Kick-off memo: speed skate frame for hire fleets

A firm that hires out inline speed skates at tracks and road marathons wants a frame it can keep in service. Its frames get kerbs, crashes, rain and grit, and its wheels are swapped about twenty times a season. We will make 200 frames a year. They ship without wheels or boots.

**It must take**
- Four 100 mm wheels and one 90 mm wheel, all touching the road. Hubs are 24 mm wide, on two 608 bearings (8 mm bore) with a spacer.
- The standard 195 mm boot mount: two M6 bolts, with the heel face 11 mm above the toe face. The boot's own slots set it fore and aft; the frame must give at least 10 mm of sideways setting.

**Targets**
- Skater of 75 kg. Peak of 1,800 N on the whole skate; 670 N upward at any axle, with 136 N sideways at the tyre's foot.
- At most 450 g without wheels.
- At most 560 mm long over the tyres, to fit the hire lockers.
- At most 50 mm wide over everything, to stay off the road in a lean.
- The sole as low as the wheels allow.
- Wheels changed from one side with one hand key.
- Any bent or worn piece replaceable in the hirer's workshop, with hand tools and a flat table.
- No rust after a wet season.

**Money and means**
Works cost should stay under €240 a frame. We are a small machining shop with one miller and one turner, and tooling for the first year is capped at €1,500.

The designer's answer:

Places are given as (y, z): millimetres forward of the rear axle, and above it.

**1. What loads the frame**

The upward loads are simple: 1,800 N passes from the boot to the wheels, and no axle sees more than 670 N. The sideways load is harder. It acts at the road, 50 mm below a large wheel's axle, so it bends the frame and twists it. With 136 N at all five tyres and the boot about 104 mm above the road, the rolling moment is 680 N × 104 mm = 71 N·m. The joints under the boot must hold that.

**2. Where the small wheel goes**

The tyres stand 3 mm apart, which gives axle pitches of 103, 103, 98 and 98 mm, a 402 mm wheelbase and 502 mm over the tyres. A 20 mm gap would leave easy room for cross members, but it makes 490 + 80 = 570 mm, over the locker's limit.

The boot mount is centred on the wheelbase, with bolts at y = 103.5 and 298.5. That puts the heel over wheel 2 and the toe over wheel 4, so wheel 4 is the small one, its axle 5 mm lower to reach the road. With a 100 mm wheel there, the toe deck would need 50 (tyre) + 2 (clearance) + 3.3 (bolt head) + 3 (deck) = 58.3 mm. It stands at 48.5 mm instead, and the heel at 59.5 mm, so the whole boot rides almost 10 mm lower.

**3. Two walls rather than one channel**

- A channel milled from solid starts as a 3.5 kg block (39 × 424 × 75.5 mm), and one bent wall scraps it.
- An extruded channel needs a die, which would use up the tooling money, and its constant section must still be milled for the 11 mm step.
- Two milled side plates, joined by screwed bridges and pins, start from about 1.6 kg in all and can be replaced one at a time. This layout wastes less metal and suits the hirer's workshop better; its works cost has still to be worked out.

The plates stand 33 mm apart. A 40 mm channel would resist twist better, but with walls and screw heads it comes to 50.4 mm. At 33 mm the frame is 43.4 mm over the heads.

**4. How thick the walls are**

The worst overhang is at the front: axle 5 lies 80.5 mm beyond the toe bridge, where a window leaves about 26 mm of wall height. If both walls share the side load, the stress is 136 × 80.5 / (2 × 26 × 3² / 6) = 140 MPa at 3 mm. At 2 mm it would be about 316 MPa, over the 300 MPa I allow (0.6 of yield) even before twist. At 4 mm the frame gains some 70 g and passes 450 g. So the walls are 3 mm, in 7075-T6, which yields near 500 MPa. Eight windows in each plate take out weight.

**5. Making both walls share**

Six pins tie the walls between the wheels. The closest passes a tyre at 2.07 mm. Five are alike: 6 mm stainless, with a 9.5 mm collar at each end and a 5 mm spigot in a reamed hole. The sixth, at the top rear, has one collar; its plain end sits in a 1.2 mm deep seat in the left plate. Titanium would save about 20 g in all, but the mass limit doesn't need it and the cost limit resists it.

**6. Holding the boot**

Each bridge has a 3 mm deck whose edges lie on the plates' top edges, so weight never passes through a screw. Even 1,800 N on one deck gives only 1,800 / (2 × 46 × 3) = 6.5 MPa there.

Rolling tries to lift one side: 71 N·m / 36 mm between wall centres is 2.0 kN, or about 1.0 kN per bridge if they share evenly. They won't quite, so I allow 1.7 kN at the worst leg. Each leg therefore has three 6.95 mm spigots in the wall, each with an M4 screw. The spigots also lengthen the tapped holes from the leg's 2.5 mm to 5.2 mm.

The M6 boot bolts slide 12 mm in a slot across the deck. A thicker deck would be stiffer but would lift the boot. Instead, a 2.5 mm stainless plate is screwed beneath, with an opening in which the bolt head bears directly on the deck. The bolts must be ISO 7380 button heads without washers. Their heads clear the tyres by 3.2 mm at the heel and 2.2 mm at the toe.

**7. An axle that comes out with one key**

A bolt and nut would need two tools. The axle here is one piece, put in from the right with a 4 mm hexagon key and screwed into the left plate. Its 7.97 mm shank passes both bearings and runs 1.7 mm into the left boss, so plain metal, not thread, carries the wheel.

- Bending: each bearing passes on 335 N, and the side load adds 136 × 50 / 24.2 = 281 N at one end. 616 N × 5.2 mm / 49.7 mm³ = 64 MPa.
- Tightening: 3.5 N·m gives about 3.5 / (0.2 × 0.007) = 2.5 kN, or 88 MPa in the 6 mm relief, the smallest section. In the shank it adds 50 MPa to the bending, 114 MPa in all.

The bosses leave 24.2 mm for a 24 mm hub; tightening closes the 0.2 mm. Each boss narrows to 11 mm, so it touches only the bearing's inner ring. The axle head lies in a seat, 0.2 mm below the plate's face.

**8. Making 200 a year**

- Side plates: milled from plate on both sides. Window corners have a 3.5 mm radius for a 6 mm cutter. Both hands share one outline and most holes.
- Bridges: milled from 7075 bar in four set-ups. Heel and toe are identical, so one program makes 400.
- Pins: turned from free-cutting 303 stainless and tapped from both ends.
- Axles: turned from 7075, with shank and thread in one chucking, then broached.
- Backing plates: laser-cut from 304 sheet, then drilled and tapped in a jig.
- Bought: 12 M3 × 8 and 12 M4 × 6 flanged button screws, and M5 countersunk screws, four 8 mm long at the heel and four 6 mm long at the toe. An 8 mm screw at the toe would come within about 0.5 mm of the tyre's outer circle.

Side plates and bridges are anodised. There are no cables or drives.

**9. Assembly and repair**

1. Lay the left plate bosses inward, set in the six pins and start their screws.
2. Screw a backing plate under each deck.
3. Push both bridges into the left plate from the side and start their screws.
4. Put on the right plate and start its screws.
5. Screw in five straight axles from the right, finger-tight, to line up the plates.
6. On a flat table, tighten the other screws from the middle outward: M3 to 1.2 N·m, M4 to 2.5 N·m. The axles stay finger-tight while there are no wheels. Once the hubs are in, set them with medium threadlocker, to 3.5 N·m.

For a wheel change only the axle comes out. A bent plate is replaced by repeating steps 4 to 6, or all but step 2 for the left one.

**10. Check against the brief**

- Wheels and boot mount: met. All five tyres reach one line; the mount is 195 mm with an 11 mm step.
- Sideways setting, 10 mm: met, 12 mm.
- Length, 560 mm: met, 502 mm. An event that caps skates at 500 mm would refuse it; the hirer has yet to be asked whether any of its marathons do.
- Width, 50 mm: met, 43.4 mm.
- Mass, 450 g: met. The pieces add up to about 392 g.
- Low sole: missed for now. The toe could drop only 0.2 mm before its bolt head came within 2 mm of the tyre, but a sagging sole may need more height over tyre 3, as told below.
- 75 kg, 1,800 N, 670 N and 136 N: to be tested. Axles and walls pass the sums above, which leave out the walls' twist; that must be worked out before release. The decks are the weak spot, since one bolt holds each: I estimate a stress range near 180 MPa when every wheel sees about 280 N up and 136 N sideways. They need an endurance test. Kerbs and crashes aren't covered by any sum here, and call for an impact test on a frame with wheels.
- One key, one side: met, though the threadlocker must be renewed at each change.
- Replaceable pieces: to be tested. Hand tools and a flat table alone won't line up the axle holes, so the frame's own five axles do it, finger-tight, as their shanks fit the bores of both plates. The spigots' play lets one plate slip 0.05 mm past the other, which tilts a shank by 0.05 / 24.2, or 0.12°; its 0.03 mm of play in the right plate's 5 mm bore allows 0.03 / 5, or 0.34°. A trial rebuild has to show that the axles still turn freely once all screws are tight. A worn axle thread costs a whole left plate, and with only 4.5 mm of aluminium thread engaged, twenty changes a season must be tested.
- No rust: to be tested. Aluminium doesn't rust, but the pins' 303 stainless can stain in salt, the zinc-flaked steel screws could rust once their coating is scratched, and the axles' bare 7075 can pit.
- Works cost, €240: not costed. Served by separate plates, identical bridges, five identical pins, stainless rather than titanium, and bought screws.
- Tooling, €1,500: not costed. No dies are needed; the money goes mainly into fixtures and a drilling jig.

One hazard remains: tyre 3 stands 1.5 mm above the toe deck's plane and 3.5 mm below the line between the decks' facing edges. A sole that sags between its mounts will rub, which can brake the wheel and throw the skater. Before release, the softest boot in the fleet must be loaded to 1,800 N, and both decks raised as far as it needs to clear tyre 3. This change isn't in the model yet: its decks still stand at 48.5 and 59.5 mm.

design.py (build123d, millimetres) builds the pieces and their assembly, and ends with product, the parts list, where each made piece names the folder of its shop programs. Its other words: bodies: what moves as one, the first standing still; joints: a tree, each at 0 in the pose drawn; stops: copies that meet at the end of a range; order: each copy with the way it comes from, and how far; show: about six seconds of the product at work; comes_out: pulls right out; part_of: the larger machine; carries: the load of its use; yearly: how many are made in a year; spec: the ratings, loads, sizes and flows of such a product; tools: tool points with their payload.

FILE: design.py
"""Five-wheel inline speed skate frame, 4 x 100 + 1 x 90, with its wheels off.

x runs across, y from heel to toe, z up. A place (y, z) counts from the rear axle.
"""
import functools
import math

from build123d import *


# Wheels and boot, which the frame is made for. Every pin, deck, screw and bolt head stays 2 or more from the tyres.
BIG_WHEEL, SMALL_WHEEL = 100, 90
TYRE_GAP = 3  # from tyre to tyre
HUB_GAP = 24.2  # standard 24 mm hub on two 608 bearings, and 0.2 to slide it in
MOUNT_PITCH, MOUNT_STEP = 195, 11  # standard 195 mm boot mount
BOLT_HEAD_D, SIDE_SETTING = 10.5, 12  # the boot's two bolts are ISO 7380 M6 button heads, 3.3 high, without washers
LONG_PITCH = BIG_WHEEL + TYRE_GAP
SHORT_PITCH = (BIG_WHEEL + SMALL_WHEEL) / 2 + TYRE_GAP
WHEELBASE = 2 * LONG_PITCH + 2 * SHORT_PITCH
DROP = (BIG_WHEEL - SMALL_WHEEL) / 2
AXLES = [(0, 0), (LONG_PITCH, 0), (2 * LONG_PITCH, 0), (WHEELBASE - SHORT_PITCH, -DROP), (WHEELBASE, 0)]
# The mount is centred on the wheels: the heel stands over the second wheel, the lower toe over the small one.
HEEL_HEIGHT = 59.5
HEEL = ((WHEELBASE - MOUNT_PITCH) / 2, HEEL_HEIGHT)  # middle of the deck's top face
TOE = (HEEL[0] + MOUNT_PITCH, HEEL[1] - MOUNT_STEP)
DECKS = [HEEL, TOE]
DECK = 3  # thickness

# Side plates
WALL, CHANNEL = 3, 33
BOSS_H = (CHANNEL - HUB_GAP) / 2
BOSS_TOP = WALL + BOSS_H
OUTSIDE = CHANNEL / 2 + WALL
LOBE_R, ARCH_R, ARCH_RISE = 11, 30, 5.5
ARCH_BACK = 36
BOSS_R = 5.5  # bears on the inner ring of a 608 bearing only
PAD_R = 6.5  # full thickness round each axle, for its head or thread
LEAD_IN = 0.3  # chamfer of seats, spigots and shanks
DISH_R, DISH_FOOT_R, DISH_DEPTH, DISH_BLEND = 34, 8, 1.4, 4
HEEL_TOP, TOE_TOP = HEEL[1] - DECK, TOE[1] - DECK  # each deck lies on a level stretch of the top edge
# Arcs of the top edge as (y, z, radius), from toe to heel; a hollow one is negative.
NOSE = (338, TOE_TOP - 45, 45)
TOE_BACK = (274, TOE_TOP - 20, 20)
INSTEP = (245, 69, -30)
HEEL_FOOT = (155, 61, -20)
HEEL_FRONT = (127, HEEL_TOP - 10, 10)
HEEL_BACK = (79, HEEL_TOP - 30, 30)
SHOULDER = (52, 40.5, 12)
TAIL = (79, -34, 90)
WINDOW_R = 3.5
WINDOWS = [
    [(10, 3), (42, 10), (42, 35)],
    [(61, 18), (90, 20), (80, 42), (61, 39)],
    [(106, 21), (119, 3), (145, 9), (145, 34), (127, 39), (106, 39)],
    [(164, 14), (186, 12), (202, 18), (202, 33), (164, 34)],
    [(210, 18), (223, 6), (249, 11), (249, 32), (210, 33)],
    [(267, 11), (285, 8), (298, 14), (298, 31), (267, 31)],
    [(311, 15), (321, 0), (341, 7), (341, 30), (311, 30)],
    [(362, 13), (386, 10), (362, 29)],
]

# Spigots of pins and bridges fill reamed holes right through the wall. They end short of its outer face,
# so each screw's flange clamps the whole wall against a collar or a leg.
SPIGOT_SHORT, SPIGOT_PLAY, SPIGOT_ROOT = 0.3, 0.05, 0.2
SPIGOT_L = WALL - SPIGOT_SHORT
PIN_MOUTH, LEG_MOUTH, MOUTH_ANGLE = 3.4, 4.7, 60  # countersinks that clear the unfinished thread under each screw's head

# Cross pins
PIN_D, COLLAR_D, COLLAR_L, PIN_EDGE = 6, 9.5, 1, 0.3
PIN_HOLE = 5
PLAIN_SEAT_DEPTH = 1.2  # the top pin's plain end bears on the floor of a seat
PIN_THREAD_L, PIN_DRILL_L = 9.5, 11
TOP_PIN = (50, 40.5)
CROSS_PINS = [
    (LONG_PITCH / 2, 19.5),
    (3 * LONG_PITCH / 2, 26),
    (258, 22),
    (350, 19.5),
    (353, 35),
]
PINS = [TOP_PIN, *CROSS_PINS]

# Bridges: the deck's edges lie on both plates, and each leg is keyed into its plate by three tapped spigots
BRIDGE_L, BRIDGE_H = 46, 15
LEG, LEG_CORNER = 2.5, 3  # the legs stand inside the walls and narrow the opening under the deck
BRIDGE_INNER_R = 1
LEG_HOLE, LEG_SCREW_COUNT, LEG_SCREW_PITCH, LEG_SCREW_DROP = 7, 3, 17, 10
LEG_HOLES = [((k - (LEG_SCREW_COUNT - 1) / 2) * LEG_SCREW_PITCH, -LEG_SCREW_DROP) for k in range(LEG_SCREW_COUNT)]
LEG_SCREWS = [(y + along, z + down) for y, z in DECKS for along, down in LEG_HOLES]
SLOT_W = 6.5  # for the M6 boot bolt; the boot's own slots run lengthwise and set it fore and aft
SLOT_L = SLOT_W + SIDE_SETTING

# Backing plates stiffen the slotted decks. The boot bolt's head lies in the opening, above the tyre, and bears on the deck.
BACKING_W, BACKING_L, BACKING_T, BACKING_R = 26, 34, 2.5, 3
OPENING_L, OPENING_W = BOLT_HEAD_D + SIDE_SETTING, 14
BACKING_PITCH_X, BACKING_PITCH_Y = 18, 25
BACKING_HOLES = [(i * BACKING_PITCH_X / 2, j * BACKING_PITCH_Y / 2) for i, j in ((-1, -1), (1, -1), (1, 1), (-1, 1))]

# Axles: the plain shank carries both bearings and lies in both bosses; relief and thread only draw the stack together
AXLE_D, AXLE_PLAY = 8, 0.03  # bore of a 608 bearing
AXLE_THREAD, AXLE_PITCH = 7, 0.75  # M7 x 0.75
AXLE_HEAD_D, AXLE_HEAD_H, AXLE_EDGE = 10.5, 2.2, 0.4
HEAD_SEAT_D, HEAD_SEAT_DEPTH = 11, 2.4
PILOT_L, PILOT_DEPTH = 1.7, 2.3  # the shank's length in the left boss, and its bore there
RELIEF_D, RELIEF_L = 6, 1.2  # a fully rounded groove inside the left boss
TIP_CHAMFER = 0.5  # it stands out of the plate, so that all engaged turns are full
SOCKET_AF, SOCKET_PLAY, SOCKET_DEPTH, SOCKET_DRILL_L = 4, 0.05, 5, 6  # 4 mm hexagon key
CENTRE_D = 2.5  # for the lathe's tailstock
AXLE_SEAT = OUTSIDE - HEAD_SEAT_DEPTH
SHANK_L = AXLE_SEAT + HUB_GAP / 2 + PILOT_L
AXLE_L = AXLE_SEAT + OUTSIDE + TIP_CHAMFER

# Screws by thread: pitch and clearance hole
THREADS = {3: (0.5, 3.4), 4: (0.7, 4.5), 5: (0.8, 5.5)}
# ISO 7380-2 button heads by thread: flange diameter and height, dome diameter, head height, hexagon socket
BUTTON_HEADS = {3: (6.9, 0.7, 5.2, 1.65, 2), 4: (9.4, 0.8, 7.2, 2.2, 2.5)}
PIN_SCREW, PIN_SCREW_L = 3, 8  # set at 1.2 N m
LEG_SCREW, LEG_SCREW_L = 4, 6  # set at 2.5 N m
BACKING_SCREW, BACKING_SCREW_L = 5, 8
TOE_SCREW_L = 6  # shorter under the toe, where the tyre runs closer
SUNK_HEAD_D, SUNK_HEAD_H, SUNK_SOCKET = 9.2, 2.5, 4.5  # DIN 965 M5 with a six-lobe socket
HEAD_SINK = 0.2  # its head lies this far under the deck's face
SINK_D = BACKING_SCREW + 2 * (SUNK_HEAD_H + HEAD_SINK)
BACKING_MOUTH = BACKING_SCREW + 2 * LEAD_IN  # keeps the head's cone off the backing plate


def tap_drill(d):
    return d - THREADS[d][0]


def mouth_depth(mouth, d=0):
    """From the mouth of a spigot's countersink down to diameter d."""
    return (mouth - d) / 2 / math.tan(math.radians(MOUTH_ANGLE / 2))


def tangent(a, b):
    """Ends of the straight that leaves circle a and meets circle b."""
    heading = math.atan2(b[1] - a[1], b[0] - a[0]) - math.asin((b[2] - a[2]) / math.dist(a[:2], b[:2]))
    return [(y + r * math.sin(heading), z - r * math.cos(heading)) for y, z, r in (a, b)]


def plate_outline():
    """Five lobes with arches between them, and the top edge back to the heel."""
    circles = [(*AXLES[0], LOBE_R)]
    for a, b in zip(AXLES, AXLES[1:]):
        circles += [(b[0] - ARCH_BACK, (a[1] + b[1]) / 2 + ARCH_RISE - ARCH_R, -ARCH_R), (*b, LOBE_R)]
    circles += [NOSE, TOE_BACK, INSTEP, HEEL_FOOT, HEEL_FRONT, HEEL_BACK, SHOULDER, TAIL]
    straights = [tangent(a, b) for a, b in zip(circles, circles[1:] + circles[:1])]
    with BuildSketch() as outline:
        with BuildLine():
            for this, following in zip(straights, straights[1:] + straights[:1]):
                line = Line(*this)
                TangentArc(this[1], following[0], tangent=line % 1)
        make_face()
    return outline.sketch


def window_outline(corners):
    with BuildSketch() as window:
        Polygon(*corners, align=None)
        fillet(window.vertices(), WINDOW_R)
    return window.sketch


def boss_section():
    """Half section of a boss and the swell of the wall round it: radius, height over the outer face."""
    with BuildSketch() as section:
        Polygon((0, WALL), (DISH_R, WALL), (DISH_FOOT_R, WALL + DISH_DEPTH), (BOSS_R, BOSS_TOP), (0, BOSS_TOP), align=None)
        fillet(section.vertices().sort_by_distance((DISH_FOOT_R, WALL + DISH_DEPTH))[0], DISH_BLEND)
    return section.sketch


def dish_section():
    """Half section of the hollow round an axle's pad on the outer face."""
    with BuildSketch() as section:
        Polygon((PAD_R, 0), (DISH_R, 0), (DISH_FOOT_R, DISH_DEPTH), align=None)
        fillet(section.vertices().sort_by(Axis.Y)[-1], DISH_BLEND)
    return section.sketch


def revolved(section):
    with BuildPart() as solid:
        revolve(Plane.XZ * section, Axis.Z)
    return solid.part


def circles_of(part, radius, z):
    return [e for e in part.edges().filter_by(GeomType.CIRCLE) if abs(e.radius - radius) < 1e-4 and abs(e.arc_center.Z - z) < 1e-4]


@functools.cache
def plate_blank():
    """A side plate with the holes that both hands share: X forward, Y up, the outer face on Z = 0, the bosses toward +Z."""
    outline, boss, dish = plate_outline(), revolved(boss_section()), revolved(dish_section())
    windows = [window_outline(w) for w in WINDOWS]
    with BuildPart() as plate:
        with BuildSketch():
            with Locations((WHEELBASE / 2, 0)):
                Rectangle(WHEELBASE + 4 * DISH_R, 4 * DISH_R)
        extrude(amount=WALL)
        with Locations(*AXLES):
            add(boss)
            add(dish, mode=Mode.SUBTRACT)
        with BuildSketch():
            add(outline)
            add(windows, mode=Mode.SUBTRACT)
        extrude(amount=2 * BOSS_TOP, both=True, mode=Mode.INTERSECT)
        for places, hole in ((CROSS_PINS, PIN_HOLE), (LEG_SCREWS, LEG_HOLE)):
            with Locations(*[(y, z, WALL) for y, z in places]):
                CounterSinkHole(hole / 2, hole / 2 + LEAD_IN, WALL, counter_sink_angle=90)
    return plate.part


def make_left_plate():
    """Thread side."""
    blank = plate_blank()
    with BuildPart() as plate:
        add(blank)
        with Locations(*[(y, z, BOSS_TOP) for y, z in AXLES]):
            CounterBoreHole(AXLE_THREAD / 2, AXLE_D / 2, PILOT_DEPTH, BOSS_TOP)
        with Locations((*TOP_PIN, WALL)):
            CounterBoreHole(THREADS[PIN_SCREW][1] / 2, PIN_D / 2, PLAIN_SEAT_DEPTH, WALL)
        chamfer(circles_of(plate, AXLE_D / 2, BOSS_TOP) + circles_of(plate, PIN_D / 2, WALL), LEAD_IN)
    return plate.part


def make_right_plate():
    """Head side: reamed axle holes with a seat for each head."""
    blank = mirror(plate_blank(), Plane.XY)
    with BuildPart() as plate:
        add(blank)
        with Locations(*AXLES):
            CounterBoreHole(AXLE_D / 2, HEAD_SEAT_D / 2, HEAD_SEAT_DEPTH, BOSS_TOP)
        with Locations(TOP_PIN):
            Hole(PIN_HOLE / 2, WALL)
        chamfer(circles_of(plate, AXLE_D / 2, -HEAD_SEAT_DEPTH) + circles_of(plate, PIN_HOLE / 2, -WALL), LEAD_IN)
    return plate.part


def leg_spigot():
    """It stands on Z = 0, with a rounded root."""
    r = (LEG_HOLE - SPIGOT_PLAY) / 2
    with BuildSketch() as section:
        with BuildLine():
            Polyline((r, SPIGOT_ROOT), (r, SPIGOT_L - LEAD_IN), (r - LEAD_IN, SPIGOT_L), (0, SPIGOT_L), (0, 0), (r + SPIGOT_ROOT, 0))
            TangentArc((r + SPIGOT_ROOT, 0), (r, SPIGOT_ROOT), tangent=(-1, 0))
        make_face()
    return revolved(section.sketch)


def make_bridge():
    """The boot's deck, its top face on Z = 0, with a leg down the inside of each plate."""
    spigot = leg_spigot()
    with BuildPart() as bridge:
        Box(CHANNEL, BRIDGE_L, BRIDGE_H, align=(Align.CENTER, Align.CENTER, Align.MAX))
        chamfer(bridge.edges().filter_by(Axis.X).group_by(Axis.Z)[0], LEG_CORNER)
        with BuildSketch(Plane.XZ):
            with Locations((0, -DECK)):
                SlotOverall(2 * OUTSIDE, 2 * DECK)
                Rectangle(2 * OUTSIDE, DECK, align=(Align.CENTER, Align.MAX), mode=Mode.SUBTRACT)
        extrude(amount=BRIDGE_L / 2, both=True)
        with BuildSketch(Plane.XZ):
            with Locations((0, -DECK - BRIDGE_H / 2)):
                RectangleRounded(CHANNEL - 2 * LEG, BRIDGE_H, BRIDGE_INNER_R)
        extrude(amount=BRIDGE_L, both=True, mode=Mode.SUBTRACT)
        with Locations(*[Pos(side * CHANNEL / 2, y, z) * Rot(0, side * 90, 0) for side in (-1, 1) for y, z in LEG_HOLES]):
            add(spigot)
            with Locations((0, 0, SPIGOT_L)):
                CounterSinkHole(LEG_SCREW / 2, LEG_MOUTH / 2, WALL + LEG, counter_sink_angle=MOUTH_ANGLE)
        with BuildSketch():
            SlotOverall(SLOT_L, SLOT_W)
        extrude(amount=-DECK, mode=Mode.SUBTRACT)
        with Locations(*BACKING_HOLES):
            CounterSinkHole(THREADS[BACKING_SCREW][1] / 2, SINK_D / 2, DECK, counter_sink_angle=90)
    return bridge.part


def backing_outline():
    with BuildSketch() as outline:
        RectangleRounded(BACKING_W, BACKING_L, BACKING_R)
        SlotOverall(OPENING_L, OPENING_W, mode=Mode.SUBTRACT)
    return outline.sketch


def make_backing_plate():
    """Steel under the deck, with an oval opening for the boot bolt's head."""
    outline = backing_outline()
    with BuildPart() as backing:
        extrude(outline, amount=BACKING_T)
        with Locations(*[(x, y, BACKING_T) for x, y in BACKING_HOLES]):
            CounterSinkHole(BACKING_SCREW / 2, BACKING_MOUTH / 2, counter_sink_angle=90)
    return backing.part


def pin_end(collar):
    """Half the outline of a pin, from the waist to the end face: radius, distance from the middle."""
    face, rim = CHANNEL / 2, COLLAR_D / 2
    back = face - COLLAR_L
    if collar:
        spigot, end = (PIN_HOLE - SPIGOT_PLAY) / 2, face + SPIGOT_L
        neck = [(rim - PIN_EDGE, back), (rim, back + PIN_EDGE), (rim, face - PIN_EDGE), (rim - PIN_EDGE, face), (spigot, face)]
    else:
        spigot, end = (PIN_D - SPIGOT_PLAY) / 2, face + PLAIN_SEAT_DEPTH
        neck = [(spigot, back)]
    return [(PIN_D / 2, back), *neck, (spigot, end - PIN_EDGE), (spigot - PIN_EDGE, end)]


def drilled(d, depth):
    """Section of a drilled hole's floor: radius, depth."""
    return [(d / 2, depth), (0, depth + d / 2 / math.tan(math.radians(59)))]


def pin(left_collar):
    mouth = [(PIN_MOUTH / 2, 0), (PIN_SCREW / 2, mouth_depth(PIN_MOUTH, PIN_SCREW))]
    bore = [*mouth, (PIN_SCREW / 2, PIN_THREAD_L), (tap_drill(PIN_SCREW) / 2, PIN_THREAD_L), *drilled(tap_drill(PIN_SCREW), PIN_DRILL_L)]
    right, left = (end + [(r, end[-1][1] - depth) for r, depth in bore] for end in (pin_end(True), pin_end(left_collar)))
    with BuildPart() as turned:
        with BuildSketch(Plane.XZ):
            Polygon(*right, *[(r, -z) for r, z in reversed(left)], align=None)
        revolve(axis=Axis.Z)
    return turned.part


def make_cross_pin():
    """Sets the width of the channel; a collar at each end keeps the plates square to it."""
    return pin(left_collar=True)


def make_top_pin():
    """A collar on the right only."""
    return pin(left_collar=False)


def make_axle():
    """One-piece axle, the face under its head on Z = 0, the shank toward -Z."""
    head, shank, thread = AXLE_HEAD_D / 2, (AXLE_D - AXLE_PLAY) / 2, AXLE_THREAD / 2
    socket_floor = [(r, AXLE_HEAD_H - depth) for r, depth in reversed(drilled(SOCKET_AF, SOCKET_DRILL_L))]
    with BuildPart() as axle:
        with BuildSketch(Plane.XZ):
            Polygon(
                (0, CENTRE_D / 2 - AXLE_L), (CENTRE_D / 2, -AXLE_L), (thread - TIP_CHAMFER, -AXLE_L), (thread, TIP_CHAMFER - AXLE_L),
                (thread, -SHANK_L), (shank - LEAD_IN, -SHANK_L), (shank, LEAD_IN - SHANK_L), (shank, 0),
                (head, 0), (head, AXLE_HEAD_H - AXLE_EDGE), (head - AXLE_EDGE, AXLE_HEAD_H), (0, AXLE_HEAD_H),
                align=None,
            )
            with Locations((RELIEF_D / 2, -SHANK_L - RELIEF_L / 2)):
                SlotOverall(AXLE_D, RELIEF_L, align=(Align.MIN, Align.CENTER), mode=Mode.SUBTRACT)
            Polygon(*socket_floor, (SOCKET_AF / 2, AXLE_HEAD_H), (0, AXLE_HEAD_H), align=None, mode=Mode.SUBTRACT)
        revolve(axis=Axis.Z)
        with BuildSketch(Plane.XY.offset(AXLE_HEAD_H)):
            RegularPolygon((SOCKET_AF + SOCKET_PLAY) / 2, 6, major_radius=False)
        extrude(amount=-SOCKET_DEPTH, mode=Mode.SUBTRACT)
    return axle.part


def screw_tip(d, length):
    """Half section of a screw's chamfered end."""
    edge = THREADS[d][0] / 4
    return [(0, -length), (d / 2 - edge, -length), (d / 2, edge - length)]


def button_screw(d, length):
    """With a flange and a hexagon socket, the face under its head on Z = 0."""
    flange_d, flange_h, dome_d, head_h, socket = BUTTON_HEADS[d]
    crown = (0.7 * socket, head_h)
    with BuildPart() as screw:
        with BuildSketch(Plane.XZ):
            with BuildLine():
                Polyline(crown, (0, head_h), *screw_tip(d, length), (d / 2, 0), (flange_d / 2, 0), (flange_d / 2, flange_h), (dome_d / 2, flange_h))
                RadiusArc(crown, (dome_d / 2, flange_h), d)
            make_face()
        revolve(axis=Axis.Z)
        with BuildSketch(Plane.XY.offset(head_h)):
            RegularPolygon(socket / 2, 6, major_radius=False)
        extrude(amount=-0.6 * head_h, mode=Mode.SUBTRACT)
    return screw.part


def make_pin_screw():
    return button_screw(PIN_SCREW, PIN_SCREW_L)


def make_bridge_screw():
    return button_screw(LEG_SCREW, LEG_SCREW_L)


def countersunk_screw(length):
    """With a six-lobe socket, the top of its head on Z = 0."""
    with BuildPart() as screw:
        with BuildSketch(Plane.XZ):
            Polygon(
                *screw_tip(BACKING_SCREW, length), (BACKING_SCREW / 2, -SUNK_HEAD_H),
                (SUNK_HEAD_D / 2, (SUNK_HEAD_D - BACKING_SCREW) / 2 - SUNK_HEAD_H), (SUNK_HEAD_D / 2, 0), (0, 0),
                align=None,
            )
        revolve(axis=Axis.Z)
        with BuildSketch():
            Circle(SUNK_SOCKET / 2)
            with PolarLocations(0.53 * SUNK_SOCKET, 6):
                Circle(0.17 * SUNK_SOCKET, mode=Mode.SUBTRACT)
        extrude(amount=-SUNK_HEAD_H / 2, mode=Mode.SUBTRACT)
    return screw.part


def make_backing_screw():
    return countersunk_screw(BACKING_SCREW_L)


def make_toe_backing_screw():
    return countersunk_screw(TOE_SCREW_L)


REST_ANGLE = math.degrees(math.atan2(DROP, AXLES[3][0]))
REST = Pos(0, 0, LOBE_R) * Rot(REST_ANGLE, 0, 0)
FACE_LEFT, FACE_RIGHT = Rot(0, -90, 0), Rot(0, 90, 0)


def at(x, place, above=0):
    return REST * Pos(x, place[0], place[1] + above)


if __name__ == "__main__":
    bridge, backing_plate = make_bridge(), make_backing_plate()
    cross_pin, axle = make_cross_pin(), make_axle()
    pin_screw, bridge_screw = make_pin_screw(), make_bridge_screw()
    backing_screw, toe_backing_screw = make_backing_screw(), make_toe_backing_screw()
    sides = [(-OUTSIDE, FACE_LEFT), (OUTSIDE, FACE_RIGHT)]
    assembly = Compound(children=[
        at(-OUTSIDE, AXLES[0]) * Plane.YZ.location * make_left_plate(),  # Left plate-1
        at(OUTSIDE, AXLES[0]) * Plane.YZ.location * make_right_plate(),  # Right plate-1
        *[at(0, deck) * bridge for deck in DECKS],  # Bridge
        *[at(0, deck, -DECK - BACKING_T) * backing_plate for deck in DECKS],  # Backing plate
        *[at(0, HEEL, -HEAD_SINK) * Pos(x, y) * backing_screw for x, y in BACKING_HOLES],  # Backing screw
        *[at(0, TOE, -HEAD_SINK) * Pos(x, y) * toe_backing_screw for x, y in BACKING_HOLES],  # Toe backing screw
        at(0, TOP_PIN) * FACE_RIGHT * make_top_pin(),  # Top pin-1
        *[at(0, place) * FACE_RIGHT * cross_pin for place in CROSS_PINS],  # Cross pin
        *[at(x, place) * facing * pin_screw for x, facing in sides for place in PINS],  # Pin screw
        *[at(x, place) * facing * bridge_screw for x, facing in sides for place in LEG_SCREWS],  # Bridge screw
        *[at(AXLE_SEAT, place) * FACE_RIGHT * axle for place in AXLES],  # Axle
    ])


def copies(name, first, last):
    return [f"{name}-{n}" for n in range(first, last + 1)]


def halves(name, count):
    return copies(name, 1, count), copies(name, count + 1, 2 * count)


def point(x, place):
    return list(at(x, place).position)


def bought_screw(kind, d, length, grade, thread_from=0):
    return {
        "bought": f"{kind} M{d}x{length}, steel {grade}, black zinc flake, with locking patch",
        "material": "bolt steel 23MnB4", "finish": "blackened steel",
        "threads": [{"male": True, "d": d, "pitch": THREADS[d][0], "from": [0, 0, -thread_from], "to": [0, 0, -length]}],
    }


BUTTON, COUNTERSUNK = "flanged button head screw ISO 7380-2", "six-lobe countersunk screw DIN 965"
ALLOY, SHEET_STEEL, PIN_STEEL = "aluminium 7075-T6", "stainless steel 304", "stainless steel 303"
DARK = "#3f4443 anodised aluminium"
UP = [0, -math.sin(math.radians(REST_ANGLE)), math.cos(math.radians(REST_ANGLE))]
LEFT, RIGHT = [-1, 0, 0], [1, 0, 0]
DRAW_OUT = -360 * math.ceil(AXLE_L / AXLE_PITCH)  # degrees until an axle is clear of the hub gap and the right plate's bore
AXLE_NAMES = [f"axle {n}" for n in range(1, len(AXLES) + 1)]
AXLE_COPIES = copies("Axle", 1, len(AXLES))
LEFT_PIN_SCREWS, RIGHT_PIN_SCREWS = halves("Pin screw", len(PINS))
LEFT_BRIDGE_SCREWS, RIGHT_BRIDGE_SCREWS = halves("Bridge screw", len(LEG_SCREWS))
HEEL_BACKING_SCREWS, TOE_BACKING_SCREWS = (copies(name, 1, len(BACKING_HOLES)) for name in ("Backing screw", "Toe backing screw"))
SKATER_KG, SKATE_LOAD, AXLE_LOAD, SIDE_LOAD = 75, 1800, 670, 136

# The frame is passive: it has no drives, supply or cables.
product = {
    "name": "Five-wheel inline speed skate frame, 4 x 100 + 1 x 90",
    "yearly": 200,
    "part_of": "inline speed skate",
    "pieces": {
        "Left plate": {
            "folder": "left_plate", "material": ALLOY, "finish": DARK,
            "threads": [{"male": False, "d": AXLE_THREAD, "pitch": AXLE_PITCH, "from": [y, z, BOSS_TOP - PILOT_DEPTH], "to": [y, z, 0]} for y, z in AXLES],
        },
        "Right plate": {"folder": "right_plate", "material": ALLOY, "finish": DARK},
        "Bridge": {"folder": "bridge", "material": ALLOY, "finish": DARK},
        "Backing plate": {"folder": "backing_plate", "material": SHEET_STEEL, "finish": "stainless steel"},
        "Top pin": {"folder": "top_pin", "material": PIN_STEEL, "finish": "stainless steel"},
        "Cross pin": {"folder": "cross_pin", "material": PIN_STEEL, "finish": "stainless steel"},
        "Axle": {
            "folder": "axle", "material": ALLOY, "finish": "aluminium",
            "threads": [{"male": True, "d": AXLE_THREAD, "pitch": AXLE_PITCH, "from": [0, 0, -SHANK_L - RELIEF_L], "to": [0, 0, -AXLE_L]}],
        },
        "Pin screw": bought_screw(BUTTON, PIN_SCREW, PIN_SCREW_L, "10.9"),
        "Bridge screw": bought_screw(BUTTON, LEG_SCREW, LEG_SCREW_L, "10.9"),
        "Backing screw": bought_screw(COUNTERSUNK, BACKING_SCREW, BACKING_SCREW_L, "8.8", SUNK_HEAD_H),
        "Toe backing screw": bought_screw(COUNTERSUNK, BACKING_SCREW, TOE_SCREW_L, "8.8", SUNK_HEAD_H),
    },
    "bodies": {"frame": ["Left plate-1"], **{name: [copy] for name, copy in zip(AXLE_NAMES, AXLE_COPIES)}},
    # It is set with medium threadlocker at 3.5 N m, and stands still while its wheel turns on two bearings
    "joints": [
        {"name": name, "type": "screw", "on": "frame", "moves": name, "at": point(0, place), "axis": LEFT, "pitch": AXLE_PITCH, "range": [DRAW_OUT, 0], "comes_out": True}
        for name, place in zip(AXLE_NAMES, AXLES)
    ],
    "stops": [{"joint": name, "at": 0, "between": [copy, "Right plate-1"]} for name, copy in zip(AXLE_NAMES, AXLE_COPIES)],
    # The screws go in loose, and are tightened on a flat table once the finger-tight axles line up the plates
    "order": [
        {"put": ["Left plate-1"]},
        {"put": ["Top pin-1", *copies("Cross pin", 1, len(CROSS_PINS))], "from": RIGHT, "travel": 20},
        {"put": LEFT_PIN_SCREWS, "from": LEFT, "travel": 20},
        {"group": "heel deck", "steps": [
            {"put": ["Backing plate-1"]},
            {"put": ["Bridge-1"], "from": UP, "travel": 25},
            {"put": HEEL_BACKING_SCREWS, "from": UP, "travel": 15},
        ]},
        {"put": ["@heel deck"], "from": RIGHT, "travel": 30},
        {"group": "toe deck", "steps": [
            {"put": ["Backing plate-2"]},
            {"put": ["Bridge-2"], "from": UP, "travel": 25},
            {"put": TOE_BACKING_SCREWS, "from": UP, "travel": 15},
        ]},
        {"put": ["@toe deck"], "from": RIGHT, "travel": 30},
        {"put": LEFT_BRIDGE_SCREWS, "from": LEFT, "travel": 15},
        {"put": ["Right plate-1"], "from": RIGHT, "travel": 30},
        {"put": RIGHT_PIN_SCREWS + RIGHT_BRIDGE_SCREWS, "from": RIGHT, "travel": 20},
        {"put": AXLE_COPIES, "from": RIGHT, "travel": 45},
    ],
    "show": [
        {"move": {AXLE_NAMES[0]: DRAW_OUT}, "seconds": 1.2},
        {"move": {name: DRAW_OUT for name in AXLE_NAMES[1:]}, "seconds": 1.8},
        {"move": {name: 0 for name in AXLE_NAMES[1:]}, "seconds": 1.8},
        {"move": {AXLE_NAMES[0]: 0}, "seconds": 1.2},
    ],
    "tools": [{"on": "Bridge-1", "at": point(0, HEEL), "payload_kg": SKATER_KG}],  # the skater stands on both decks
    "carries": [{"on": ["Bridge-1", "Bridge-2"], "newtons": SKATE_LOAD}],
    "spec": {
        "size": [WHEELBASE + 2 * LOBE_R, 2 * (OUTSIDE + BUTTON_HEADS[LEG_SCREW][3]), None],  # over the screw heads
        "grams": 392,
        # The side load acts at the tyre's foot, and so also twists the frame.
        "loads": [
            {"on": copy, "newtons": newtons, "way": way, "at": point(0, (y, height))}
            for copy, (y, z) in zip(AXLE_COPIES, AXLES) for newtons, way, height in ((AXLE_LOAD, UP, z), (SIDE_LOAD, RIGHT, -BIG_WHEEL / 2))
        ],
    },
}
